Small firms build survey and crop-spraying multirotors around 27 to 28 inch propellers and buy their motors from a catalogue. They need a flat, direct-drive brushless motor, one per propeller, that bolts between an existing arm and an existing propeller. They fly in rain and dust and change motors in the field with hand tools. Each gram comes off the payload, and a tall motor puts the propeller's loads further from the arm.

The maker is a machine shop that also winds motors. It has little money for tooling, and its turret press takes no sheet under 0.4 mm.

| Need | Target or limit |
|---|---|
| Supply | 44.4 V, external sensorless controller |
| Speed constant | 100 rpm/V |
| Torque | 1.0 N m continuous, 3.3 N m for a few seconds |
| Continuous output | 238 W |
| Thrust | 3 kgf sustained, 87 N greatest |
| Diameter and height, without leads | At most 100 mm and 32 mm |
| Mass with leads | At most 350 g |
| Handling | 100 N push on the fixed rim, no lasting bend |
| Surroundings | −20 to 40 °C, IP45 |
| Arm | Four M4 screws on a 36 mm circle; flat plate, closed at its centre, open between the screws |
| Propeller | Four M3 on a 20 mm circle and four M4 on a 23 mm circle, 45° apart; clamp plate with a 10 mm spigot |
| Leads | Three, at least 60 mm clear of the motor, leaving on the arm side |
| Volume | 1,500 a year |
| Works cost | At most €70 |

# The design

**Torque in a flat space**

I start with the current. At 100 rpm/V the torque constant is 60/(2π × 100) = 0.0955 N m/A, so 1.0 N m takes 10.5 A and 3.3 N m takes 35 A. The 238 W at 1.0 N m means 238 rad/s, or 2,270 rpm. Unloaded on 44.4 V the motor reaches 4,440 rpm.

Torque grows with the square of the air-gap diameter and only in proportion to stack length. I choose an 81 mm stator, 8 mm high, with the magnets turning outside it. A slimmer 60 mm stator would need 8 × (81/60)² = 14.6 mm of stack. Mount, end turns, fan and propeller seat take another 20 mm, which makes nearly 35 mm against a limit of 32.

The pole count settles the mass. With 42 poles and 36 teeth, each tooth carries about 32 µWb, and half of that returns each way through the ring. A ring wall of 1.1 mm then runs at 16 µWb/(1.1 × 9 mm²) = 1.6 T. Fourteen poles would triple the flux per pole and so the wall: the ring's plain wall would go from 31 g to about 97 g, and the stator yoke would add some 33 g more. That breaks the 350 g limit.

The teeth are 2.6 mm wide. Twenty-two sheets of 0.35 mm give 20 mm² of steel and 1.6 T. Sheet of 0.2 mm would cut the eddy loss to about a third, but it means some 40 blanks per motor instead of 22, or 60,000 a year instead of 33,000. The cost aim decides for 0.35 mm M270-35A, stamped in a progressive die and not on the turret press. That leaves a warmer core, which I estimate at 14 W at the rated speed; its cooling is unproven.

Each phase has twelve coils in series, and the phases are joined in delta. Thirteen turns give 12 × 13 × 21 × 32 µWb × 0.933 (winding factor) = 0.098 V s/rad, or 98 rpm/V. A single layer of 0.6 mm wire fills the tooth. Only 1.2 mm is open between neighbouring coils at the root, and a second layer would use all of it. Resistance between leads comes to about 0.17 ohm, so copper loss is 10.5² × 0.17 = 19 W at the continuous torque and about 200 W at the peak with the winding cold, and 1.4 times that at 120 °C. The controller must hold the peak to seconds.

**Carrying the thrust**

Two bought 12 × 24 × 6 bearings sit in a tube up the middle of the base, so they add no height. Their centres are only 10 mm apart and the propeller face is 12 mm above the upper one, so a side force on the propeller loads that bearing 2.2 times over. That is the price of a flat motor, though even 87 N sideways would put only 2.2 × 87 = 190 N on a static rating of about 1.5 kN.

Thrust lifts the cap against the head of the shaft, then runs down the shaft to a retaining screw and up through shim and lower bearing into a shoulder of the base. A wave washer under the upper outer ring adds 45 N in the same direction. Turned the other way, 87 N of thrust would overcome it and leave the bearings slack. In cruise the lower bearing carries 29 + 45 = 74 N. Even at an equivalent load of 150 N, a rating of about 2.9 kN gives (2,900/150)³ ≈ 7,200 million turns, so the grease will end its life first.

The M8 × 1 screw, at 3 N m, clamps both inner rings on a spacer with 3/(0.2 × 0.008) = 1.9 kN, about twenty times the thrust. Shaft and screw are hardened 420 stainless. The shaft's journal, cap seat and 10 mm propeller register are ground in one holding, so the propeller runs true to the bearings.

**Base and bell**

At 1,500 a year I turn and mill base and cap from bar; casting tools would eat the tooling money. Strength agrees. I estimate 265 MPa in the base's 1.2 mm ribs under the 100 N push, which 6061 at about 275 MPa yield would barely survive. The base is therefore 7075-T6, at about half its yield. Four spokes 4 mm wide join the stator seat to the screw bosses. The M4 threads run through 6.5 mm, and a longer screw would push into the screen above; the data sheet must still limit screws to 6.5 mm beyond the arm's plate.

The stack is bonded and keyed to a 57.42 mm seat. Peak torque shears that bond with 3,300/28.7 = 115 N over 1,440 mm², or 0.08 MPa.

The ring is S355 steel turned from tube and shrunk on the 6061 cap with 0.08 mm of interference. Cooling from 20 to −20 °C takes back 11 × 10⁻⁶ × 40 × 84.8 = 0.037 mm, about half. I add retaining compound, and teeth on the cap reach 1 mm down between the magnets, so torque does not rest on friction alone. The magnets lie inside the ring, where rotation presses them against their bond.

**Air in, rain out**

An open, spoked cap would cool well but let rain fall straight on the winding. I close it with a 0.8 mm roof and mill fourteen vanes beneath, which throw air out through two rows of 0.9 mm slits. Air enters through four windows in the mounting face and three rows of slots near the rim. These are 0.9 mm wide too, since 1 mm would leave no margin against the 1 mm probe of IP45.

Behind the windows lies a screen with 0.5 mm holes. Thinner etched sheet would have to be bought in, so I use 0.4 mm stainless, punched in our own press. Above it a finned ring is bonded inside the stator seat. Its fins offer about 53 cm², against 14 cm² for a bare bore of the same height. It overlaps the stack over only 4.4 mm, because it stands on the screen.

There is no rubbing seal. Epoxy covers the core except at its bonded inner edge, varnish covers the coils, and ring and base pass with 0.5 mm between them.

**Leads**

Three 16 AWG silicone leads leave through a 13 mm notch in the rim and turn toward the arm. Each is soldered to two winding ends in a ferrule under an adhesive-lined sleeve. Epoxy beds the joints and keys into a groove in the base, so a pull stops there and not at the enamelled wire. The same epoxy closes the notch round the leads, as high as the rim, because an open notch would admit the probe. The floor drains through the slots alone.

**Putting it together**

The stack is bonded, coated, wound, connected and varnished as one unit. Screen and finned ring go into the base, then the wound stator, then the potting, which fills the notch last, against tape round the rim. The lower bearing is pressed in from the arm side; spacer, washer and upper bearing follow from above. The bell is built separately, balanced on its journal and lowered in. Screw, shim and cover close the underside.

For service, a suction cup lifts the cover and a 4 mm hexagon key releases the screw. The loose spacer has a flange that keeps it within 0.3 mm of the axis, so the shaft finds it again.

**Against the brief**

- Speed constant: 98 rpm/V by calculation; to be tested.
- Supply: met; 238 W takes 2,270/98 + 10.5 × 0.17 = 25 V of the 44.4 V.
- Torque and 238 W: not shown. Hot copper and core give off 1.4 × 19 + 14 = 41 W, and the peak heats some 30 g of copper by about 17 K a second when cold and 24 K at 120 °C. The peak's time limit is to be worked out, winding temperature to be tested.
- Thrust, 3 kgf and 87 N: met as a load, with 1.9 kN of clamp and 87 + 45 = 132 N on the lower bearing, against about 1.5 kN static; the lift itself is to be tested with the propeller.
- Size: met, 87.3 mm and 28.15 mm.
- Mass: met. The design figure is 284 g; my sum of the pieces is a little over 300 g with leads, still under 350.
- 100 N push: about half of yield by estimate. A rib bearing it alone, where the innermost groove cuts it, would reach 100 × 8.3/1.8 = 460 MPa of some 500, so the sharing between ribs is to be worked out; to be tested.
- −20 to 40 °C: half the ring's interference remains at the cold end; cooling at 40 °C to be tested.
- IP45: met against solids by size. The widest openings are the 0.9 mm slots and slits, which stop a 1 mm probe with 1 − 0.9 = 0.1 mm to spare. With the notch closed, the slots alone drain the floor and less air comes in, so draining and cooling are to be tested. Water jets are to be tested.
- Arm and propeller faces: met, with all three threaded circles and the 10 mm register.
- Leads: met, about 68 mm clear.
- Field change: the screws need only hand tools, but the leads end tinned. Plugs to suit the controller are not in the model yet and must be agreed with the buyer.
- Volume and cost: not costed, so €70 is not shown. Bar-machined aluminium, 0.35 mm core steel, the punched screen and standard bearings serve the aim, but the lamination die, machining and winding must be priced before release.

design.py (build123d, millimetres) builds the pieces and their assembly, and ends with product, the parts list, where each made piece names the folder of its shop programs. Its other words: bodies: what moves as one, the first standing still; joins: how the copies of a body hold; joints: a tree, each at 0 in the pose drawn; flexible: thin and springy; cables: drawn only; order: each copy with the way it comes from, and how far; show: about six seconds of the product at work; stands: false if it is held, hung or bolted down; mounted: what a wall, door or bench holds; part_of: the larger machine; in_place: wound, tied or threaded where it sits; carries: the load of its use; yearly: how many are made in a year; spec: the ratings, loads, sizes and flows of such a product; drives: what moves each axis; tools: tool points with their payload.

FILE: design.py
"""Flat outrunner drone motor, 87 mm, 36 teeth and 42 poles, 100 rpm/V.

Every piece is built about the motor's axis (z), with heights from the mounting face and the lead exit along +x.
"""
from functools import cache
from math import atan2, cos, degrees, hypot, radians, sin, sqrt, tan

from build123d import *


BOND = 0.08  # play on the diameter of a bonded seat
LEAD_IN = 0.3
DRILL_POINT = 140

# Ball bearings 6901-ZZ (ISO 15)
BEARING_BORE, BEARING_D, BEARING_W = 12, 24, 6
INNER_RING_D, SHIELD_BORE = 15.8, 16.3
LOWER_BEARING_Z, SPACER_H = 3, 4
SPACER_Z = LOWER_BEARING_Z + BEARING_W
UPPER_BEARING_Z = SPACER_Z + SPACER_H
TUBE_TOP = UPPER_BEARING_Z + BEARING_W
HOUSING_D, JOURNAL_D = BEARING_D - 0.02, BEARING_BORE - 0.01  # lower seat 24 N7, pressed; 12 g6, sliding and clamped
FLOATING_SEAT_D = BEARING_D + 0.01  # upper seat 24 H6, greased
HOUSING_MOUTH_D = BEARING_D + 0.2

# A wave washer lifts the upper outer ring with 45 N. It pushes the way of the thrust, so neither bearing runs slack.
WAVE_D, WAVE_BORE, WAVE_T, WAVES, WAVE_FREE_H, WAVE_FITTED_H = 23.7, 20, 0.3, 4, 1, 0.6
SHOULDER_BORE, SHOULDER_TOP = 21, UPPER_BEARING_Z - WAVE_FITTED_H
SPACER_FLANGE_D, SPACER_FLANGE_T = SHOULDER_BORE - 0.6, 1  # keeps the loose spacer within 0.3 of the axis

# Base, mounting side
BASE_D, FACE_D = 87.3, 52
CONE_ANGLE = 8
MOUNT_PCD, MOUNT_THREAD, SPOKES, SPOKE_ANGLE = 36, 4, 4, 45  # arm interface: 4 x M4 on PCD 36
THREAD_MOUTH = 0.1
HUB_D, BOSS_W, SPOKE_W = 27.5, 7.4, 4
WINDOW_D, WINDOW_R, WINDOW_CHAMFER = 55, 3, 0.35
BAYS, RIB_W, BAY_INNER_D, BAY_OUTER_D, BAY_R = 12, 1.2, 57, 86, 1.5
BAY_FLOOR = 4.4
SLOT_DS, SLOT_W = (71.6, 75.6, 79.6), 0.9  # keeps out a 1 mm probe
SLOT_START, SLOT_Z = 13.5, BAY_FLOOR - 0.1  # the grooves begin under the solid bay
NOTCH_X, NOTCH_W, NOTCH_R, NOTCH_MOUTH_R = 36.5, 13, 1.5, 0.5
RECESS_D = 24.6
RECESS_DEPTH = 0.9

# Base, inside
FLOOR_Z, RIM_TOP, RIM_BORE, SPOKE_TOP = 5.2, 8.5, 85.3, 6.5
TUBE_D = 27
SEAT_BORE, SEAT_SHOULDER_D = 55.6, 58.6
KEYWAY_W, KEY_ANGLE = 4, 180
ANCHOR_X, ANCHOR_L, ANCHOR_W, ANCHOR_Z = 32.5, 14, 3.6, 3.7  # a groove that the potting fills and keys into

# Centre cover
COVER_D = 24.5
COVER_T, COVER_PLUG_D, COVER_BORE, COVER_TOP = 0.8, HOUSING_D - BOND, 22, LOWER_BEARING_Z - 0.2

# Intake screen and the heat sink behind it
SCREEN_HOLE, SCREEN_PITCH, SCREEN_BAR_W, SCREEN_FIELD = 0.5, 1, 0.8, (28.4, 53.4)
SCREEN_T = 0.4  # the thinnest sheet that the punch press takes
SCREEN_D, SCREEN_BORE = SEAT_BORE - 0.2, TUBE_D + 0.2
SINK_BORE, LONG_FIN_R, SHORT_FIN_R, CUT_FINS = 53.6, 16, 19, (9, 27)
FIN_T = 1  # the thinnest fin for the extrusion die
SINK_H, FIN_ROOT_R, SINK_D, SINK_Z = 8, 0.6, SEAT_BORE - BOND, SPOKE_TOP + SCREEN_T

# Stator
TEETH, STATOR_D, TIP_W, TIP_X = 36, 81, 4.8, 39.5
TOOTH_ANGLE = 360 / TEETH
TOOTH_W, YOKE_D, STATOR_BORE, PUNCH_R = 2.6, 60.8, 57.5, 0.2
KEY_W, KEY_H = KEYWAY_W - 0.2, 0.7
SHEETS, SHEET_T, STACK_Z, STACK_H = 22, 0.35, 10.5, 8
SHEET_PITCH = (STACK_H - SHEET_T) / (SHEETS - 1)  # leaves 14 um between sheets for their insulating film and adhesive
STACK_TOP, SEAT_D = STACK_Z + STACK_H, STATOR_BORE - BOND

# Epoxy on the stack. It rounds the teeth and covers their edges by 0.15; on the pole faces it is wiped to a film against rust.
SLOT_COAT, END_COAT, POLE_COAT, COAT_R = 0.2, 0.4, 0.03, 0.6
COAT_BORE = SEAT_SHOULDER_D + 0.4  # bare inside this, where the stack is bonded to its seat

# Coils
WIRE_D, TURNS, WIRE_PITCH, COIL_X = 0.6, 13, 0.645, 30.9
COIL_SPAN = TOOTH_W + 2 * SLOT_COAT + WIRE_D
WIRE_RISE, WIRE_BEND_R = END_COAT + WIRE_D / 2, COAT_R + WIRE_D / 2
COIL_END_X = COIL_X + (TURNS - 0.5) * WIRE_PITCH

# Phase leads, 16 AWG silicone. Their splices lie under the coils on both sides of the notch, above a floor that drains.
LEAD_D, CORE_D, LEAD_L, TINNED_L = 2.5, 1.5, 80, 4
LEAD_Z, LEAD_BEND_R, LEAD_TURN, LEAD_LEAN = 6.8, 3 * LEAD_D, 38, 7
SPLICE_ANGLE, INNER_LANE, OUTER_LANE = 26.5, 30.85, 33.9
LEADS = ((1, INNER_LANE), (1, OUTER_LANE), (-1, OUTER_LANE))  # side of the notch and radius of each splice
SPLICE_L, SPLICE_D, SPLICE_BORE = 6, 2.5, 2.2
SLEEVE_D, SLEEVE_LAP, SLEEVE_NOSE_D = 3, 3, 2  # laps the jacket at one end and closes on the enamel at the other
SLEEVE_L = SPLICE_L + 2 * SLEEVE_LAP
POTTING_D, POTTING_W, POTTING_ANGLE, POTTING_TOP = 70.4, 19, 30, 8.2
NOTCH_LAP = 1  # the bed runs on over the epoxy that closes the notch

# Magnet ring
POLES, MAGNET_W, ROTOR_D, LIP_BORE, LIP_CHAMFER = 42, 5, 87, 82.6, 0.7
EDGE_BREAK = 0.2
AIR_GAP, MAGNET_T, MAGNET_H, RUNNING_GAP, RING_TOP = 0.3, 1.6, 9, 0.5, 22.5
RING_BORE = STATOR_D + 2 * (AIR_GAP + MAGNET_T)
RING_Z = RIM_TOP + RUNNING_GAP
MAGNET_Z = STACK_Z + (STACK_H - MAGNET_H) / 2
MAGNET_TOP = MAGNET_Z + MAGNET_H

# Rotor cap with its centrifugal fan
HEIGHT, PROP_SEAT_D = 28.15, 30
PROP_HOLES = ((3, 0.5, 20, 0), (4, 0.7, 23, 45))  # propeller interface: 4 x M3 on PCD 20 and 4 x M4 on PCD 23
PROP_THREAD_DEPTH, PROP_DRILL_DEPTH = 6, 8.1  # full thread; blind, so that rain in the unused holes stays off the bearing
TAP_LEAD = 1.5  # pitches that a bottoming tap (DIN 2197 form E) runs past the full thread
ROOF_TOP, ROOF_T = 26.75, 0.8
ROOF_Z, FAN_HUB_Z = ROOF_TOP - ROOF_T, TUBE_TOP + RUNNING_GAP
VANES, VANE_T, VANE_Z, FAN_HUB_D, VANE_R = 14, 1.2, 22.2, 31, 2.2
OUTLET_ZS, OUTLET_W, OUTLET_ROOT_D = (23.3, 25), 0.9, 82.2
SPIGOT_PRESS = 0.08  # shrunk into the ring; half of it is left at -20 C
SPIGOT_D, SPIGOT_BORE = RING_BORE + SPIGOT_PRESS, 82.8
COMB_Z, COMB_ROOT_Z, COMB_GAP = MAGNET_TOP - 1, MAGNET_TOP + 0.2, MAGNET_W + 0.1  # teeth that space and drive the magnets
COLLAR_D, CAP_BORE = 15, 12.5

# Shaft and what holds it
SLIP_BORE, SHIM_BORE, SHIM_T = BEARING_BORE + 0.1, BEARING_BORE + 0.2, 0.3
SHIM_Z = LOWER_BEARING_Z - SHIM_T
SCREW_THREAD, SCREW_PITCH, SCREW_L = 8, 1, 13  # M8 x 1, tightened to 3 N m
SCREW_FLANGE_T, SCREW_CONE_D = 1.5, BEARING_BORE - 0.2  # under its flange the head is a cone, which centres the shim and holds the socket
RELIEF_D, RELIEF_W, RELIEF_R = 6.7, 1.5, 0.4  # the neck is solid
NECK_Z, THREAD_FLANK = SHIM_T + (SCREW_CONE_D - RELIEF_D) / 2, (SCREW_THREAD - RELIEF_D) / 2
SOCKET_AF, SOCKET_PLAY, SOCKET_DEPTH, SOCKET_PILOT_DEPTH = 4, 0.05, 2.5, 2.9  # for a 4 mm hexagon key
SHAFT_Z, SHAFT_MOUTH_D = LOWER_BEARING_Z + 1, 10.6  # ends 0.4 short of the screw's head, which so clamps the inner rings
SHAFT_PRESS, SHAFT_HEAD_D, SHAFT_HEAD_H = 0.04, 14, 1.2
HEAD_RECESS_D, HEAD_Z = SHAFT_HEAD_D + 0.2, HEIGHT - SHAFT_HEAD_H - 0.15
SHAFT_TOP, SHAFT_SEAT_Z = HEAD_Z + SHAFT_HEAD_H, TUBE_TOP + 0.3
SHAFT_BORE, SHAFT_BORE_DEPTH = 9, 13
REGISTER_CLOSURE = 0.02  # ground over size by what the press fit in the cap takes back
REGISTER_D, REGISTER_DEPTH = 10 + REGISTER_CLOSURE, 4  # 10 H8 once pressed, true to the journal: the clamp plate's spigot centres the propeller in it

UP = (Align.CENTER, Align.CENTER, Align.MIN)
OUTWARD = (Align.MIN, Align.CENTER)


def polar(r, angle):
    return r * cos(radians(angle)), r * sin(radians(angle))


def cone_z(r):
    """Height of the base's outer face at radius r."""
    return max(r - FACE_D / 2, 0) * tan(radians(CONE_ANGLE))


def drill_tip(d):
    return d / 2 / tan(radians(DRILL_POINT / 2))


def half_section(*corners):
    """The section of a turned piece, from its (diameter, height) corners."""
    with BuildSketch(Plane.XZ) as section:
        Polygon(*[(d / 2, z) for d, z in corners], align=None)
    return section.sketch


def sector(inner_d, outer_d, count, web, corner=0):
    """One of count pockets between two circles, parted by straight webs, centred on +x."""
    with BuildSketch() as pocket:
        Circle(outer_d / 2)
        Circle(inner_d / 2, mode=Mode.SUBTRACT)
        with Locations((web / 2 / sin(radians(180 / count)), 0)):
            Polygon((0, 0), polar(outer_d, -180 / count), polar(outer_d, 180 / count), align=None, mode=Mode.INTERSECT)
        if corner:
            fillet(pocket.vertices(), corner)
    return pocket.sketch


def window_outline():
    """An intake window between two spokes and their screw bosses."""
    opening = sector(HUB_D, WINDOW_D, SPOKES, SPOKE_W)
    with BuildSketch() as window:
        add(opening)
        for angle in (-SPOKE_ANGLE, SPOKE_ANGLE):
            SlotCenterToCenter(MOUNT_PCD, BOSS_W, rotation=angle, mode=Mode.SUBTRACT)
        fillet(window.vertices(), WINDOW_R)
    return window.sketch


def anchor_outline():
    with BuildSketch() as outline:
        with Locations((ANCHOR_X, 0)):
            SlotOverall(ANCHOR_L, ANCHOR_W, rotation=90)
    return outline.sketch


def splice_plane(side, lane):
    """The middle of a splice: x points outward, z along it toward the winding ends."""
    angle = side * SPLICE_ANGLE
    return Plane((*polar(lane, angle), LEAD_Z), x_dir=polar(1, angle), z_dir=polar(side, angle + 90))


def lead_bends(side, lane):
    """From its sleeve a lead curves round to the notch, then down through it toward the arm."""
    at, radius = splice_plane(side, lane), LEAD_BEND_R + OUTER_LANE - lane
    start, (along, across) = at.from_local_coords((0, 0, -SLEEVE_L / 2)), polar(radius, LEAD_TURN)
    turn = Edge.make_tangent_arc(start, -at.z_dir, start + at.x_dir * (radius - along) - at.z_dir * across)
    return turn, Edge.make_tangent_arc(turn @ 1, turn % 1, turn @ 1 + (turn % 1 - (0, 0, 1)) * LEAD_BEND_R)


def fin_tip(k):
    return LONG_FIN_R if k % 2 and k not in CUT_FINS else SHORT_FIN_R


def under_fin(x, y):
    angle = degrees(atan2(y, x))
    k = round(angle / TOOTH_ANGLE)
    along, across = polar(hypot(x, y), angle - k * TOOTH_ANGLE)
    return along > fin_tip(k % TEETH) and abs(across) < SCREEN_BAR_W / 2


def screen_holes():
    """Hole centres on a triangular grid, row by row. Plain radial bars stay where the fins bear on the screen."""
    n, row_pitch = int(SCREEN_FIELD[1] / SCREEN_PITCH), SCREEN_PITCH * sqrt(3) / 2
    grid = [((i + j % 2 / 2) * SCREEN_PITCH, j * row_pitch) for j in range(-n, n) for i in range(-n, n)]
    return [p for p in grid if SCREEN_FIELD[0] <= 2 * hypot(*p) <= SCREEN_FIELD[1] and not under_fin(*p)]


def make_base():
    c = LEAD_IN
    section = half_section(
        (RECESS_D + 2 * c, 0), (FACE_D, 0), (BASE_D, cone_z(BASE_D / 2)), (BASE_D, RIM_TOP),
        (RIM_BORE, RIM_TOP), (RIM_BORE, FLOOR_Z), (SEAT_SHOULDER_D, FLOOR_Z), (SEAT_SHOULDER_D, STACK_Z),
        (SEAT_D, STACK_Z), (SEAT_D, STACK_TOP - c), (SEAT_D - 2 * c, STACK_TOP), (SEAT_BORE, STACK_TOP),
        (SEAT_BORE, SPOKE_TOP), (TUBE_D, SPOKE_TOP), (TUBE_D, TUBE_TOP),
        (FLOATING_SEAT_D + 2 * c, TUBE_TOP), (FLOATING_SEAT_D, TUBE_TOP - c), (FLOATING_SEAT_D, SHOULDER_TOP),
        (SHOULDER_BORE + 2 * c, SHOULDER_TOP), (SHOULDER_BORE, SHOULDER_TOP - c), (SHOULDER_BORE, SPACER_Z), (HOUSING_D, SPACER_Z),
        (HOUSING_D, RECESS_DEPTH + c), (HOUSING_MOUTH_D, RECESS_DEPTH), (RECESS_D, RECESS_DEPTH), (RECESS_D, c))
    window, bay = window_outline(), sector(BAY_INNER_D, BAY_OUTER_D, BAYS, RIB_W, BAY_R)
    with BuildPart() as base:
        revolve(section, Axis.Z)
        # intake windows with chamfered edges
        with BuildSketch():
            with PolarLocations(0, SPOKES):
                add(window)
        extrude(amount=SPOKE_TOP, mode=Mode.SUBTRACT)
        mouths = [e for e in base.edges(Select.NEW) if e.bounding_box().max.Z < RECESS_DEPTH]
        chamfer(mouths, WINDOW_CHAMFER)
        # pockets between the ribs; the bay of the leads stays solid
        with BuildSketch():
            with Locations(*PolarLocations(0, BAYS).locations[1:]):
                add(bay)
        extrude(amount=BAY_FLOOR, mode=Mode.SUBTRACT)
        # three grooves from inside break through the pocket floors as vent slots
        with BuildSketch(Plane.XY.offset(SLOT_Z)):
            for d in SLOT_DS:
                with BuildLine(mode=Mode.PRIVATE):
                    groove = CenterArc((0, 0), d / 2, SLOT_START, 360 - 2 * SLOT_START)
                SlotArc(groove, SLOT_W)
        extrude(amount=FLOOR_Z - SLOT_Z, mode=Mode.SUBTRACT)
        # lead notch, rounded at the rim, and the potting's groove
        with BuildSketch():
            with Locations((NOTCH_X, 0)):
                RectangleRounded(NOTCH_W, NOTCH_W, NOTCH_R, align=OUTWARD)
        extrude(amount=RIM_TOP, mode=Mode.SUBTRACT)
        fillet(base.edges(Select.NEW).filter_by(Axis.Z).group_by(Axis.X)[-1], NOTCH_MOUTH_R)
        with BuildSketch(Plane.XY.offset(ANCHOR_Z)):
            add(anchor_outline())
        extrude(amount=FLOOR_Z - ANCHOR_Z, mode=Mode.SUBTRACT)
        # keyway for the stator
        with BuildSketch(Plane.XY.offset(STACK_Z)):
            with PolarLocations(SEAT_D / 2, 1, KEY_ANGLE):
                Rectangle(KEYWAY_W, KEYWAY_W)
        extrude(amount=STACK_H, mode=Mode.SUBTRACT)
        # mounting threads
        with PolarLocations(MOUNT_PCD / 2, SPOKES, SPOKE_ANGLE):
            with Locations(Rot(180, 0, 0)):
                CounterSinkHole(MOUNT_THREAD / 2, MOUNT_THREAD / 2 + THREAD_MOUTH, SPOKE_TOP, 90)
    return base.part


def make_centre_cover():
    face_z, plug_d, c = RECESS_DEPTH - COVER_T, COVER_PLUG_D, LEAD_IN
    section = half_section(
        (0, face_z), (COVER_D - 2 * c, face_z), (COVER_D, face_z + c), (COVER_D, RECESS_DEPTH),
        (plug_d, RECESS_DEPTH), (plug_d, COVER_TOP - c), (plug_d - c, COVER_TOP), (0, COVER_TOP))
    with BuildPart() as cover:
        revolve(section, Axis.Z)
        with Locations((0, 0, COVER_TOP)):
            Hole(COVER_BORE / 2, COVER_TOP - RECESS_DEPTH)
    return cover.part


def make_screen():
    holes = [Pos(*p) * Wire.make_circle(SCREEN_HOLE / 2) for p in screen_holes()]
    blank = Face(Wire.make_circle(SCREEN_D / 2), [Wire.make_circle(SCREEN_BORE / 2), *holes])
    with BuildPart() as screen:
        extrude(blank, SCREEN_T, dir=(0, 0, 1), clean=False)
    return screen.part


def heat_sink_outline():
    """A ring with one fin under each tooth, long and short in turn."""
    with BuildSketch() as outline:
        Circle(SINK_D / 2)
        Circle(SINK_BORE / 2, mode=Mode.SUBTRACT)
        for k in range(TEETH):
            with PolarLocations(fin_tip(k), 1, k * TOOTH_ANGLE):
                SlotOverall(SINK_D / 2 - LEAD_IN - fin_tip(k), FIN_T, align=OUTWARD)
        fillet([v for v in outline.vertices() if abs(2 * hypot(v.X, v.Y) - SINK_BORE) < BOND], FIN_ROOT_R)
    return outline.sketch


def make_heat_sink():
    outline = heat_sink_outline()
    with BuildPart() as sink:
        extrude(outline, SINK_H)
        chamfer(sink.edges().filter_by(GeomType.CIRCLE).group_by(SortBy.RADIUS)[-1], LEAD_IN)
    return sink.part


@cache
def lamination_outline():
    with BuildSketch() as blank:
        Circle(YOKE_D / 2)
        with PolarLocations(STATOR_BORE / 2, TEETH):
            Rectangle(TIP_X - STATOR_BORE / 2, TOOTH_W, align=OUTWARD)
        with PolarLocations(TIP_X, TEETH):
            Rectangle(TOOTH_W, TIP_W, align=OUTWARD)
        Circle(STATOR_D / 2, mode=Mode.INTERSECT)
        Circle(STATOR_BORE / 2, mode=Mode.SUBTRACT)
        with PolarLocations(STATOR_BORE / 2, 1, KEY_ANGLE):
            Rectangle(2 * KEY_H, KEY_W)
        fillet([v for v in blank.vertices() if abs(v.Y) > PUNCH_R and hypot(v.X, v.Y) < STATOR_D / 2 - PUNCH_R], PUNCH_R)
    return blank.sketch


def make_lamination():
    outline = lamination_outline()
    with BuildPart() as lamination:
        extrude(outline, SHEET_T)
    return lamination.part


def make_core_insulation():
    """The skin of epoxy that is fused on the bonded stack before it is wound."""
    core = lamination_outline()
    with BuildPart() as coat:
        # yoke and tooth tips
        with BuildSketch(Plane.XY.offset(-END_COAT)):
            Circle(YOKE_D / 2 + SLOT_COAT)
            with PolarLocations(TIP_X - SLOT_COAT, TEETH):
                Rectangle(TOOTH_W, TIP_W + 2 * SLOT_COAT, align=OUTWARD)
            Circle(STATOR_D / 2 + POLE_COAT, mode=Mode.INTERSECT)
            Circle(COAT_BORE / 2, mode=Mode.SUBTRACT)
        extrude(amount=STACK_H + 2 * END_COAT)
        # rounded shanks under the coils
        with BuildSketch(*[turn * Pos(YOKE_D / 2, 0, STACK_H / 2) * Plane.YZ.location for turn in PolarLocations(0, TEETH)]):
            RectangleRounded(TOOTH_W + 2 * SLOT_COAT, STACK_H + 2 * END_COAT, COAT_R)
        extrude(amount=TIP_X - YOKE_D / 2)
        extrude(core, STACK_H, mode=Mode.SUBTRACT)
    return coat.part


def make_coil():
    """One layer of wire from the root of the tooth to its tip, both tails toward the base."""
    legs = [Vector(COIL_X + k * WIRE_PITCH / 2, (-1) ** k * COIL_SPAN / 2) for k in range(2 * TURNS)]
    corners = [leg + (0, 0, -WIRE_RISE if k % 2 else STACK_H + WIRE_RISE) for k in range(len(legs) - 1) for leg in legs[k:k + 2]]
    with BuildPart() as coil:
        with BuildLine() as wire:
            FilletPolyline(legs[0], *corners, legs[-1], radius=WIRE_BEND_R)
        with BuildSketch(Plane(legs[0])):
            Circle(WIRE_D / 2)
        sweep(path=wire.wire())
    return coil.part


def make_potting():
    """A bed of epoxy, keyed into the base. The stiff splices cannot follow the leads round their bends, so a pull stops here.

    It also closes the notch round the leads.
    """
    anchor = anchor_outline()
    with BuildPart() as potting:
        with BuildSketch(Plane.XY.offset(FLOOR_Z)):
            Polygon((0, 0), polar(POTTING_D, -POTTING_ANGLE), polar(POTTING_D, POTTING_ANGLE), align=None)
            Circle(POTTING_D / 2, mode=Mode.INTERSECT)
            Rectangle(NOTCH_X + NOTCH_LAP, POTTING_W, align=OUTWARD)
            Circle(SEAT_SHOULDER_D / 2, mode=Mode.SUBTRACT)
        extrude(amount=POTTING_TOP - FLOOR_Z)
        with BuildSketch(Plane.XY.offset(ANCHOR_Z)):
            add(anchor)
        extrude(amount=FLOOR_Z - ANCHOR_Z)
        # the notch gets a floor, level with the base's, and a wall as high as the rim
        for bore, bottom, top in ((SEAT_SHOULDER_D, cone_z(BASE_D / 2), FLOOR_Z), (RIM_BORE, FLOOR_Z, RIM_TOP)):
            with BuildSketch(Plane.XY.offset(bottom)):
                with Locations((NOTCH_X, 0)):
                    RectangleRounded(NOTCH_W, NOTCH_W, NOTCH_R, align=OUTWARD)
                Circle(BASE_D / 2, mode=Mode.INTERSECT)
                Circle(bore / 2, mode=Mode.SUBTRACT)
            extrude(amount=top - bottom)
        # the room that the sleeves and leads take
        for lead in LEADS:
            sleeve_end, (turn, dip) = splice_plane(*lead).offset(-SLEEVE_L / 2), lead_bends(*lead)
            with BuildSketch(sleeve_end):
                Circle(SLEEVE_D / 2)
            extrude(amount=SLEEVE_L, mode=Mode.SUBTRACT)
            with BuildSketch(sleeve_end):
                Circle(LEAD_D / 2)
            sweep(path=Wire([turn, dip]), mode=Mode.SUBTRACT)
    return potting.part


def tube(outside, bore, height):
    with BuildPart() as ring:
        Cylinder(outside / 2, height, align=UP)
        Hole(bore / 2)
    return ring.part


def make_splice():
    return tube(SPLICE_D, SPLICE_BORE, SPLICE_L)


def make_sleeve():
    """As shrunk, about the middle of its splice. Its molten lining seals both ends."""
    end, shoulder = SLEEVE_L / 2, SPLICE_L / 2
    neck = shoulder + SLEEVE_LAP / 3
    section = half_section(
        (LEAD_D, -end), (SLEEVE_D, -end), (SLEEVE_D, shoulder), (SLEEVE_NOSE_D, neck), (SLEEVE_NOSE_D, end),
        (2 * WIRE_D, end), (2 * WIRE_D, neck), (SPLICE_D, shoulder))
    with BuildPart() as sleeve:
        revolve(section, Axis.Z)
    return sleeve.part


def make_bearing_inner_ring():
    return tube(INNER_RING_D, BEARING_BORE, BEARING_W)


def make_bearing_outer_ring():
    with BuildPart() as ring:
        Cylinder(BEARING_D / 2, BEARING_W, align=UP)
        chamfer(ring.edges().filter_by(GeomType.CIRCLE), LEAD_IN)
        Hole(SHIELD_BORE / 2)
    return ring.part


def make_wave_washer():
    """At its free height, about its middle plane."""
    rise, angles = (WAVE_FREE_H - WAVE_T) / 2, [k * 45 / WAVES for k in range(8 * WAVES)]
    with BuildPart() as washer:
        with BuildLine(mode=Mode.PRIVATE) as rims:
            for d in (WAVE_BORE, WAVE_D):
                Spline([(*polar(d / 2, angle), rise * cos(radians(WAVES * angle)) - WAVE_T / 2) for angle in angles], periodic=True)
        add(Solid.extrude(Face.make_surface_from_curves(*rims.edges()), (0, 0, WAVE_T)))
    return washer.part


def make_spacer():
    with BuildPart() as spacer:
        Cylinder(COLLAR_D / 2, SPACER_H, align=UP)
        with Locations((0, 0, SPACER_H / 2)):
            Cylinder(SPACER_FLANGE_D / 2, SPACER_FLANGE_T)
        Hole(SLIP_BORE / 2)
        chamfer(spacer.edges().filter_by(GeomType.CIRCLE).group_by(SortBy.RADIUS)[0], LEAD_IN)
    return spacer.part


def make_shim():
    return tube(COLLAR_D, SHIM_BORE, SHIM_T)


def make_shaft():
    c, seat_d, floor, step = LEAD_IN, CAP_BORE + SHAFT_PRESS, SHAFT_TOP - SHAFT_BORE_DEPTH, SHAFT_TOP - REGISTER_DEPTH
    section = half_section(
        (SHAFT_MOUTH_D, SHAFT_Z), (JOURNAL_D - 2 * c, SHAFT_Z), (JOURNAL_D, SHAFT_Z + c),
        (JOURNAL_D, SHAFT_SEAT_Z), (seat_d, SHAFT_SEAT_Z + 2 * c), (seat_d, HEAD_Z),
        (SHAFT_HEAD_D, HEAD_Z), (SHAFT_HEAD_D, SHAFT_TOP - c), (SHAFT_HEAD_D - 2 * c, SHAFT_TOP),
        (REGISTER_D + 2 * c, SHAFT_TOP), (REGISTER_D, SHAFT_TOP - c), (REGISTER_D, step), (SHAFT_BORE, step), (SHAFT_BORE, floor),
        (SCREW_THREAD, floor - drill_tip(SHAFT_BORE - SCREW_THREAD)), (SCREW_THREAD, SHAFT_Z + (SHAFT_MOUTH_D - SCREW_THREAD) / 2))
    with BuildPart() as shaft:
        revolve(section, Axis.Z)
    return shaft.part


def screw_profile():
    """From the tip of the retaining screw to the rim of its flange."""
    return [(RELIEF_D, SCREW_L), (SCREW_THREAD, SCREW_L - THREAD_FLANK), (SCREW_THREAD, NECK_Z + RELIEF_W + THREAD_FLANK),
            (RELIEF_D, NECK_Z + RELIEF_W), (RELIEF_D, NECK_Z), (SCREW_CONE_D, SHIM_T), (SCREW_CONE_D, 0), (COLLAR_D, 0)]


def make_retaining_screw():
    """Its origin is the face that bears on the shim."""
    c, top = LEAD_IN, -SCREW_FLANGE_T
    section = half_section(
        (0, SCREW_L), *screw_profile(), (COLLAR_D, top + c), (COLLAR_D - 2 * c, top), (SOCKET_AF, top),
        (SOCKET_AF, top + SOCKET_PILOT_DEPTH), (0, top + SOCKET_PILOT_DEPTH + drill_tip(SOCKET_AF)))
    with BuildPart() as screw:
        revolve(section, Axis.Z)
        fillet(screw.edges().filter_by(GeomType.CIRCLE).filter_by_position(Axis.Z, NECK_Z - c, NECK_Z + RELIEF_W + c), RELIEF_R)
        with BuildSketch(Plane.XY.offset(top)):
            RegularPolygon((SOCKET_AF + SOCKET_PLAY) / 2, 6, major_radius=False)
        extrude(amount=SOCKET_DEPTH, mode=Mode.SUBTRACT)
    return screw.part


def make_rotor_ring():
    section = half_section(
        (LIP_BORE + 2 * LIP_CHAMFER, RING_Z), (ROTOR_D - 2 * EDGE_BREAK, RING_Z), (ROTOR_D, RING_Z + EDGE_BREAK), (ROTOR_D, RING_TOP),
        (RING_BORE + 2 * LEAD_IN, RING_TOP), (RING_BORE, RING_TOP - LEAD_IN), (RING_BORE, MAGNET_Z),
        (LIP_BORE, MAGNET_Z), (LIP_BORE, RING_Z + LIP_CHAMFER))
    with BuildPart() as ring:
        revolve(section, Axis.Z)
    return ring.part


def make_magnet():
    with BuildPart() as magnet:
        with BuildSketch():
            Circle(RING_BORE / 2)
            Circle(RING_BORE / 2 - MAGNET_T, mode=Mode.SUBTRACT)
            Rectangle(RING_BORE, MAGNET_W, align=OUTWARD, mode=Mode.INTERSECT)
        extrude(amount=MAGNET_H)
        chamfer(magnet.edges().filter_by(GeomType.CIRCLE), LEAD_IN / 2)
    return magnet.part


def make_rotor_cap():
    c = LEAD_IN
    section = half_section(
        (CAP_BORE, TUBE_TOP), (COLLAR_D, TUBE_TOP), (COLLAR_D, FAN_HUB_Z), (PROP_SEAT_D, FAN_HUB_Z), (PROP_SEAT_D, VANE_Z),
        (SPIGOT_BORE, VANE_Z), (SPIGOT_BORE, COMB_Z), (SPIGOT_D - 2 * c, COMB_Z), (SPIGOT_D, COMB_Z + c), (SPIGOT_D, RING_TOP),
        (ROTOR_D, RING_TOP), (ROTOR_D, ROOF_TOP - c), (ROTOR_D - 2 * c, ROOF_TOP),
        (PROP_SEAT_D, ROOF_TOP), (PROP_SEAT_D, HEIGHT - c), (PROP_SEAT_D - 2 * c, HEIGHT),
        (HEAD_RECESS_D, HEIGHT), (HEAD_RECESS_D, HEAD_Z), (CAP_BORE + 2 * c, HEAD_Z), (CAP_BORE, HEAD_Z - c))
    passage = sector(FAN_HUB_D, SPIGOT_BORE, VANES, VANE_T, VANE_R)
    with BuildPart() as cap:
        revolve(section, Axis.Z)
        # air passages between the vanes
        with BuildSketch(Plane.XY.offset(VANE_Z)):
            with PolarLocations(0, VANES):
                add(passage)
        extrude(amount=ROOF_Z - VANE_Z, mode=Mode.SUBTRACT)
        # two grooves round the rim break into them as outlet slits
        with BuildSketch(Plane.XZ):
            with Locations(*[(OUTLET_ROOT_D / 2, z) for z in OUTLET_ZS]):
                Rectangle(ROTOR_D - OUTLET_ROOT_D, OUTLET_W, align=Align.MIN)
        revolve(axis=Axis.Z, mode=Mode.SUBTRACT)
        # a gap for the end of each magnet
        with BuildSketch(Plane.XY.offset(COMB_Z)):
            with PolarLocations((SPIGOT_D + SPIGOT_BORE) / 4, POLES):
                Rectangle(2 * MAGNET_T, COMB_GAP)
        extrude(amount=COMB_ROOT_Z - COMB_Z, mode=Mode.SUBTRACT)
        # propeller threads
        for thread, pitch, pcd, angle in PROP_HOLES:
            with Locations((0, 0, HEIGHT)):
                with PolarLocations(pcd / 2, 4, angle):
                    Hole((thread - pitch) / 2, PROP_DRILL_DEPTH)
                    CounterSinkHole(thread / 2, thread / 2 + THREAD_MOUTH, PROP_THREAD_DEPTH + TAP_LEAD * pitch, 90)
    return cap.part


EXIT_ANGLE = 45
AXIS_Z = BASE_D / 2
MOTOR = Pos(0, 0, AXIS_Z) * Rot(-90, 0, 0) * Rot(0, 0, EXIT_ANGLE)
TO_CAP, TO_ARM = [0, 1, 0], [0, -1, 0]

# Ways of the winding wire beneath the stator, where it is laced to the end turns and varnished with them
FIRST_TOOTH, LINK_Z = 13, 8.3
CROSSOVER_WAY = (  # radius, teeth passed and height; the live wire keeps clear of the base's shoulder
    (31.6, 0.35, 8.6), (32.1, 1.1, 9.4), (32.4, 1.5, 9.2), (34.2, 3.55, 9.25), (34, 4.65, 8.6), (30.6, 5.2, 8.5), (30.5, 5.65, 8.6))
END_RS, END_Z, END_LIFT_Z = (32.3, 33, 33.7, 34.4), 7.5, 8.3  # the phase ends run side by side to the splices
PHASE_ENDS = (((-6, 0), (3, 1)), ((-3, 2), (4, 3)), ((0, 0), (-2, 2)))  # for each splice, two of: tooth from the first, place in that row
CORE_DROP, END_RISE = 0.3, 0.72  # in the splice both winding ends lie on the lead's core


def waypoint(point, heading, tooth=0):
    """A point of a cable and its direction there, given on the axes of one tooth."""
    place = Plane(MOTOR * Rot(0, 0, tooth * TOOTH_ANGLE))
    ahead = place.from_local_coords(heading) - place.origin
    return ["stator", list(place.from_local_coords(point)), list(ahead.normalized())]


def radial(angle, length):
    """A move away from the axis, so many degrees from the lead exit."""
    x, down = polar(length, EXIT_ANGLE + angle)
    return [x, 0, -down]


def root_tail(tooth, way):
    return waypoint((COIL_X, COIL_SPAN / 2, STACK_Z), (0, 0, way), tooth)


def tip_tail(tooth, way):
    return waypoint((COIL_END_X, -COIL_SPAN / 2, STACK_Z), (0, 0, way), tooth)


def magnet_wire(*through):
    return {"d": WIRE_D, "finish": "copper", "through": list(through)}


def beside_tail(r, teeth, z):
    """A point so many teeth round from the root tail of tooth 0."""
    return Vector(*polar(r, teeth * TOOTH_ANGLE + degrees(atan2(COIL_SPAN / 2, COIL_X))), z)


def smooth(points):
    """Waypoints for all but the first and the last point, each heading as the arc through it and its neighbours."""
    return [waypoint(b, (b - a) / (b - a).length ** 2 + (c - b) / (c - b).length ** 2) for a, b, c in zip(points, points[1:], points[2:])]


def phase_teeth(phase):
    """The teeth of one phase as its wire takes them. From the first tooth the order is AabBCcaABbcC, three times over."""
    return [FIRST_TOOTH + 2 * pair + k for pair in range(phase, TEETH // 2, 3) for k in ((1, 0) if pair % 2 else (0, 1))]


def winding():
    """The wire between the coils."""
    wires = []
    for teeth in map(phase_teeth, range(3)):
        # neighbours are joined tip to tip, which reverses the second
        for tooth in map(min, teeth[0::2], teeth[1::2]):
            link = [waypoint((COIL_END_X, 0, LINK_Z), (0, 1, 0), tooth + k) for k in (0.05, 0.42)]
            wires.append(magnet_wire(tip_tail(tooth, -1), *link, tip_tail(tooth + 1, 1)))
        # root to root, on to the next pair, in a twisted bundle under the end turns
        for first, last in zip(teeth[1::2], teeth[2::2]):
            way = [beside_tail(r, first + k, z) for r, k, z in CROSSOVER_WAY]
            ends = [beside_tail(COIL_X, tooth, point.Z) for tooth, point in ((first, way[0]), (last, way[-1]))]
            wires.append(magnet_wire(root_tail(first, -1), *smooth([ends[0], *way, ends[1]]), root_tail(last, 1)))
    return wires


def phase_ends():
    """Delta: each splice takes the start of one phase and the end of another."""
    wires = []
    for (side, lane), ends in zip(LEADS, PHASE_ENDS):
        at = splice_plane(side, lane)
        for x, (step, place) in zip((-WIRE_D / 2, WIRE_D / 2), ends):
            tooth, r = FIRST_TOOTH + step, END_RS[place]
            soldered = [at.from_local_coords((x, 0, z)) + (0, 0, END_RISE) for z in (WIRE_D - SPLICE_L / 2, SPLICE_L / 4)]
            sealed = [at.from_local_coords((x, 0, z)) for z in ((SLEEVE_L - SLEEVE_LAP) / 2, SLEEVE_L / 2)]
            run = [beside_tail(r, k + 0.5 * side, END_Z) for k in range(5 * side % TEETH, tooth - 2 * side, side)]
            lift = [beside_tail(r, tooth - 1.5 * side, END_LIFT_Z), beside_tail(END_RS[0], tooth - 0.4 * side, END_LIFT_Z)]
            way = smooth([sealed[-1], *run, *lift, beside_tail(COIL_X, tooth, END_LIFT_Z)])
            wires.append(magnet_wire(*[waypoint(point, at.z_dir) for point in soldered + sealed], *way, root_tail(tooth, 1)))
    return wires


def phase_leads():
    """Out through the notch and on toward the arm, away from the rotor and the propeller; the ends are tinned."""
    cables, heading = [], Vector(0, 0, -1).rotate(Axis.Y, LEAD_LEAN)
    for lead in LEADS:
        at, (turn, dip) = splice_plane(*lead), lead_bends(*lead)
        soldered = [waypoint(at.offset(z).origin - (0, 0, CORE_DROP), -at.z_dir) for z in (SPLICE_L / 3, -SPLICE_L / 3)]
        way = [waypoint(bend @ t, bend % t) for bend, t in ((turn, 0), (turn, 0.5), (dip, 0), (dip, 1 / 3), (dip, 2 / 3), (dip, 1))]
        tip = dip @ 1 + heading * (LEAD_L - dip.length)
        way.append(waypoint(dip @ 1 + heading * LEAD_BEND_R, heading))
        jacket = [waypoint(at.offset(-SPLICE_L / 2).origin, -at.z_dir), *way, waypoint(tip - heading * TINNED_L, heading)]
        cables.append({"d": LEAD_D, "finish": "black rubber", "through": jacket})
        cables.append({"d": CORE_D, "finish": "tin", "through": [*soldered, *way, waypoint(tip, heading)]})
    return cables


def copies(name, count):
    return [f"{name}-{k + 1}" for k in range(count)]


if __name__ == "__main__":
    lamination, coil, magnet = make_lamination(), make_coil(), make_magnet()
    inner_ring, outer_ring = make_bearing_inner_ring(), make_bearing_outer_ring()
    splice, sleeve = make_splice(), make_sleeve()
    bearing_places = [MOTOR * Pos(0, 0, z) for z in (LOWER_BEARING_Z, UPPER_BEARING_Z)]
    lead_places = [MOTOR * splice_plane(*lead).location for lead in LEADS]
    pole_places = [MOTOR * Pos(0, 0, MAGNET_Z) * turn for turn in PolarLocations(0, POLES)]
    assembly = Compound(children=[
        MOTOR * make_base(),  # Base-1
        MOTOR * make_centre_cover(),  # Centre cover-1
        MOTOR * Pos(0, 0, SPOKE_TOP) * make_screen(),  # Screen-1
        MOTOR * Pos(0, 0, SINK_Z) * make_heat_sink(),  # Heat sink-1
        *[MOTOR * Pos(0, 0, STACK_Z + k * SHEET_PITCH) * lamination for k in range(SHEETS)],  # Stator lamination
        MOTOR * Pos(0, 0, STACK_Z) * make_core_insulation(),  # Core insulation-1
        *[MOTOR * Pos(0, 0, STACK_Z) * turn * coil for turn in PolarLocations(0, TEETH)],  # Coil
        MOTOR * make_potting(),  # Potting-1
        *[place * Pos(0, 0, -SPLICE_L / 2) * splice for place in lead_places],  # Splice
        *[place * sleeve for place in lead_places],  # Sleeve
        *[place * outer_ring for place in bearing_places],  # Bearing outer ring
        *[place * inner_ring for place in bearing_places],  # Bearing inner ring
        MOTOR * Pos(0, 0, SHOULDER_TOP + WAVE_FITTED_H / 2) * make_wave_washer(),  # Wave washer-1
        MOTOR * Pos(0, 0, SPACER_Z) * make_spacer(),  # Spacer-1
        MOTOR * Pos(0, 0, SHIM_Z) * make_shim(),  # Shim-1
        MOTOR * Pos(0, 0, SHIM_Z) * make_retaining_screw(),  # Retaining screw-1
        MOTOR * make_shaft(),  # Shaft-1
        MOTOR * make_rotor_cap(),  # Rotor cap-1
        MOTOR * make_rotor_ring(),  # Rotor ring-1
        *[place * magnet for place in pole_places[0::2]],  # North magnet
        *[place * magnet for place in pole_places[1::2]],  # South magnet
    ])

LAMINATIONS, COILS = copies("Stator lamination", SHEETS), copies("Coil", TEETH)
MAGNETS = [f"{pole} magnet-{k + 1}" for k in range(POLES // 2) for pole in ("North", "South")]
SPLICES, SLEEVES = copies("Splice", 3), copies("Sleeve", 3)
INNER_RINGS, OUTER_RINGS = copies("Bearing inner ring", 2), copies("Bearing outer ring", 2)
ANODISED = {"material": "aluminium 6061-T6", "finish": "black anodised"}
PROP_POINT = [0, HEIGHT, AXIS_Z]
THRUST, RATED_TORQUE, PEAK_TORQUE, VOLTS, RPM_PER_VOLT = 87, 1.0, 3.3, 44.4, 100

product = {
    "name": "Brushless outrunner drone motor 8108, 100 KV, IP45",
    "yearly": 1500,
    "part_of": "multirotor drone",
    "stands": False,
    "mounted": ["Base-1"],
    "pieces": {
        "Base": {"folder": "base", **ANODISED, "material": "aluminium 7075-T6"},
        "Centre cover": {"folder": "centre_cover", **ANODISED},
        "Screen": {"folder": "screen", "material": "stainless steel 304", "finish": "blackened steel"},
        "Heat sink": {"folder": "heat_sink", **ANODISED, "material": "aluminium 6063-T6"},
        "Stator lamination": {"folder": "lamination", "material": "electrical steel M270-35A", "finish": "phosphated steel"},
        "Core insulation": {"bought": "epoxy resin powder for slot insulation, class 180", "material": "epoxy resin", "finish": "#2f4a2a plastic", "grams": 3.7},
        "Coil": {"folder": "coil", "material": "copper", "finish": "copper", "flexible": True},  # annealed class 180 enamelled wire, pliable but not springy
        "Potting": {"bought": "epoxy potting resin, non-sag, 150 C", "material": "epoxy resin", "finish": "black plastic", "grams": 1.1},
        "Splice": {"bought": "tinned copper wire ferrule 2.5 mm2, bore 2.2, 6 long", "material": "copper", "finish": "tin", "grams": 0.06},
        "Sleeve": {"bought": "adhesive-lined PVDF heat-shrink tube 3.2 / 1.2, 175 C, 12 long", "material": "PVDF", "finish": "black plastic", "grams": 0.05},
        "Bearing outer ring": {"bought": "BEARING 6901", "grams": 7},
        "Bearing inner ring": {"bought": "BEARING 6901", "grams": 3},
        "Wave washer": {"bought": "bearing preload wave washer 23.7 x 20 x 0.3, 4 waves, 1 high, 45 N at 0.6", "material": "stainless spring steel 301",
                        "finish": "stainless steel", "grams": 0.3, "flexible": True},
        "Spacer": {"folder": "spacer", "material": "stainless steel 303", "finish": "stainless steel"},
        "Shim": {"folder": "shim", "material": "brass C260", "finish": "brass"},
        "Retaining screw": {"folder": "retaining_screw", "material": "stainless steel 420", "finish": "stainless steel", "threads": [
            {"male": True, "d": SCREW_THREAD, "pitch": SCREW_PITCH, "from": [0, 0, NECK_Z + RELIEF_W], "to": [0, 0, SCREW_L]}]},
        "Shaft": {"folder": "shaft", "material": "stainless steel 420", "finish": "stainless steel", "threads": [
            {"male": False, "d": SCREW_THREAD, "pitch": SCREW_PITCH, "from": [0, 0, SHAFT_Z], "to": [0, 0, SHAFT_TOP - SHAFT_BORE_DEPTH]}]},
        "Rotor cap": {"folder": "rotor_cap", **ANODISED},
        "Rotor ring": {"folder": "rotor_ring", "material": "structural steel S355", "finish": "black paint"},
        **{f"{pole} magnet": {"bought": f"neodymium arc magnet N42SH 9 x 5 x 1.6, nickel plated, 150 C, {pole.lower()} pole inside",
                              "material": "neodymium", "finish": "nickel", "grams": 0.54} for pole in ("North", "South")},
    },
    "bodies": {
        "stator": ["Base-1"],
        "rotor": ["Rotor cap-1", "Rotor ring-1", *MAGNETS, "Shaft-1", *INNER_RINGS, "Spacer-1", "Shim-1", "Retaining screw-1"],
    },
    "joins": [
        ["Centre cover-1", "Base-1", "glue"],  # non-setting sealant: a suction cup lifts it, and the arm's plate traps it in flight
        *[[name, "Base-1", "glue"] for name in ("Screen-1", "Heat sink-1", *LAMINATIONS)],  # the stack cures in a jig that centres it on the bearing seats
        *[[upper, lower, "glue"] for lower, upper in zip(LAMINATIONS, LAMINATIONS[1:])],  # cured under pressure, to the height of the stack
        ["Core insulation-1", LAMINATIONS[-1], "glue"],  # fused on
        *[[name, "Core insulation-1", "glue"] for name in COILS],  # wound on its tooth, varnished and baked
        *[[inner, outer, "glue"] for inner, outer in zip(SPLICES, SLEEVES)],  # shrunk on, with the lining molten
        *[[name, "Potting-1", "glue"] for name in ("Base-1", *SLEEVES)],
        [OUTER_RINGS[0], "Base-1", "press"],  # with retaining compound, which holds when the hub is hot; the upper ring floats
        ["Shaft-1", "Rotor cap-1", "press"],
        ["Retaining screw-1", "Shaft-1", "glue"],  # thread locker
        ["Rotor cap-1", "Rotor ring-1", "press"],  # the ring goes on at 150 C; retaining compound is wicked into the seam
        *[[name, "Rotor ring-1", "glue"] for name in MAGNETS],  # 150 C epoxy, which also seals the bore
    ],
    "joints": [{"name": "rotor", "type": "hinge", "on": "stator", "moves": "rotor", "at": [0, SPACER_Z + SPACER_H / 2, AXIS_Z], "axis": TO_CAP}],
    # 32 uWb a tooth and 13 turns a coil: 100 rpm/V, 1 N m at 10.5 A, 3.3 N m at 35 A for a few seconds
    "drives": [{"joint": "rotor", "by": [LAMINATIONS[SHEETS // 2], MAGNETS[0]], "rated": RATED_TORQUE, "peak": PEAK_TORQUE,
                "speed": 6 * VOLTS * RPM_PER_VOLT, "brake": False}],
    "tools": [{"on": "Rotor cap-1", "at": PROP_POINT, "payload_kg": 3}],
    "carries": [{"on": ["Rotor cap-1"], "newtons": THRUST, "way": TO_CAP}],
    # One supply: three phases from the aircraft's sensorless 40 to 60 A controller, 44.4 V (50.4 V full), 35 A peak.
    # Each 16 AWG lead is soldered into its splice; the splices are the corners of the delta, 0.17 ohm apart.
    # The motor has no board, brake or sensor; fuse, stopping and current limit belong to the aircraft.
    "cables": [*phase_leads(), *phase_ends(), *winding()],
    "order": [
        {"put": ["Base-1"]},
        {"put": ["Screen-1"], "from": TO_CAP, "travel": 20},
        {"put": ["Heat sink-1"], "from": TO_CAP, "travel": 20},
        {"group": "wound stator", "steps": [
            {"put": LAMINATIONS[:1]},
            *[{"put": [name], "from": TO_CAP, "travel": 10} for name in LAMINATIONS[1:]],
            {"put": ["Core insulation-1"], "in_place": "poured"},
            {"put": COILS, "in_place": "wound"},
            # the leads are soldered on and sleeved, the joints laced to the end turns in a jig, and the whole dipped in varnish and baked
            *[{"group": f"joint {k}", "steps": [{"put": [SPLICES[k]]}, {"put": [SLEEVES[k]], "from": radial(side * (SPLICE_ANGLE + 90), 1), "travel": 15}]}
              for k, (side, _) in enumerate(LEADS)],
            *[{"put": [f"@joint {k}"], "from": TO_ARM, "travel": 10} for k in range(len(LEADS))]]},
        {"put": ["@wound stator"], "from": TO_CAP, "travel": 25},
        {"put": ["Potting-1"], "in_place": "poured"},  # injected through the notch and the slots of the stator; the notch is filled last, against tape round the rim
        {"put": [OUTER_RINGS[0], INNER_RINGS[0]], "from": TO_ARM, "travel": 15},
        {"put": ["Spacer-1"], "from": TO_CAP, "travel": 20},
        {"put": ["Wave washer-1"], "from": TO_CAP, "travel": 15},
        {"put": [OUTER_RINGS[1], INNER_RINGS[1]], "from": TO_CAP, "travel": 15},
        {"group": "bell", "steps": [
            {"put": ["Rotor ring-1"]},
            {"put": ["Rotor cap-1"], "from": TO_CAP, "travel": 15},
            *[{"put": [name], "path": [radial(k * 360 / POLES, -4), [0, -15, 0]]} for k, name in enumerate(MAGNETS)],
            {"put": ["Shaft-1"], "from": TO_CAP, "travel": 30}]},
        # the bell is balanced on its journal to 5 mg, with epoxy putty inside the cap's spigot as each one needs it
        {"put": ["@bell"], "from": TO_CAP, "travel": 30},
        {"group": "retainer", "steps": [{"put": ["Retaining screw-1"]}, {"put": ["Shim-1"], "from": TO_CAP, "travel": 15}]},
        {"put": ["@retainer"], "from": TO_ARM, "travel": 20},
        {"put": ["Centre cover-1"], "from": TO_ARM, "travel": 10},
    ],
    "show": [{"move": {"rotor": 60}, "seconds": 2}, {"move": {"rotor": 1440}, "seconds": 4, "steady": True}],
    "spec": {
        "size": [BASE_D, HEIGHT, BASE_D], "grams": 284, "volts": VOLTS,
        "watts": 238,
        "ip": 45,
        "mates": [["Base-1", "PCD 36"], ["Base-1", "M4"], ["Rotor cap-1", "PCD 20"], ["Rotor cap-1", "M3"], ["Rotor cap-1", "PCD 23"], ["Rotor cap-1", "M4"]],
        "loads": [{"on": "Rotor cap-1", "newtons": THRUST, "way": TO_CAP, "at": PROP_POINT}, {"joint": "rotor", "newton_metres": PEAK_TORQUE}],
    },
}
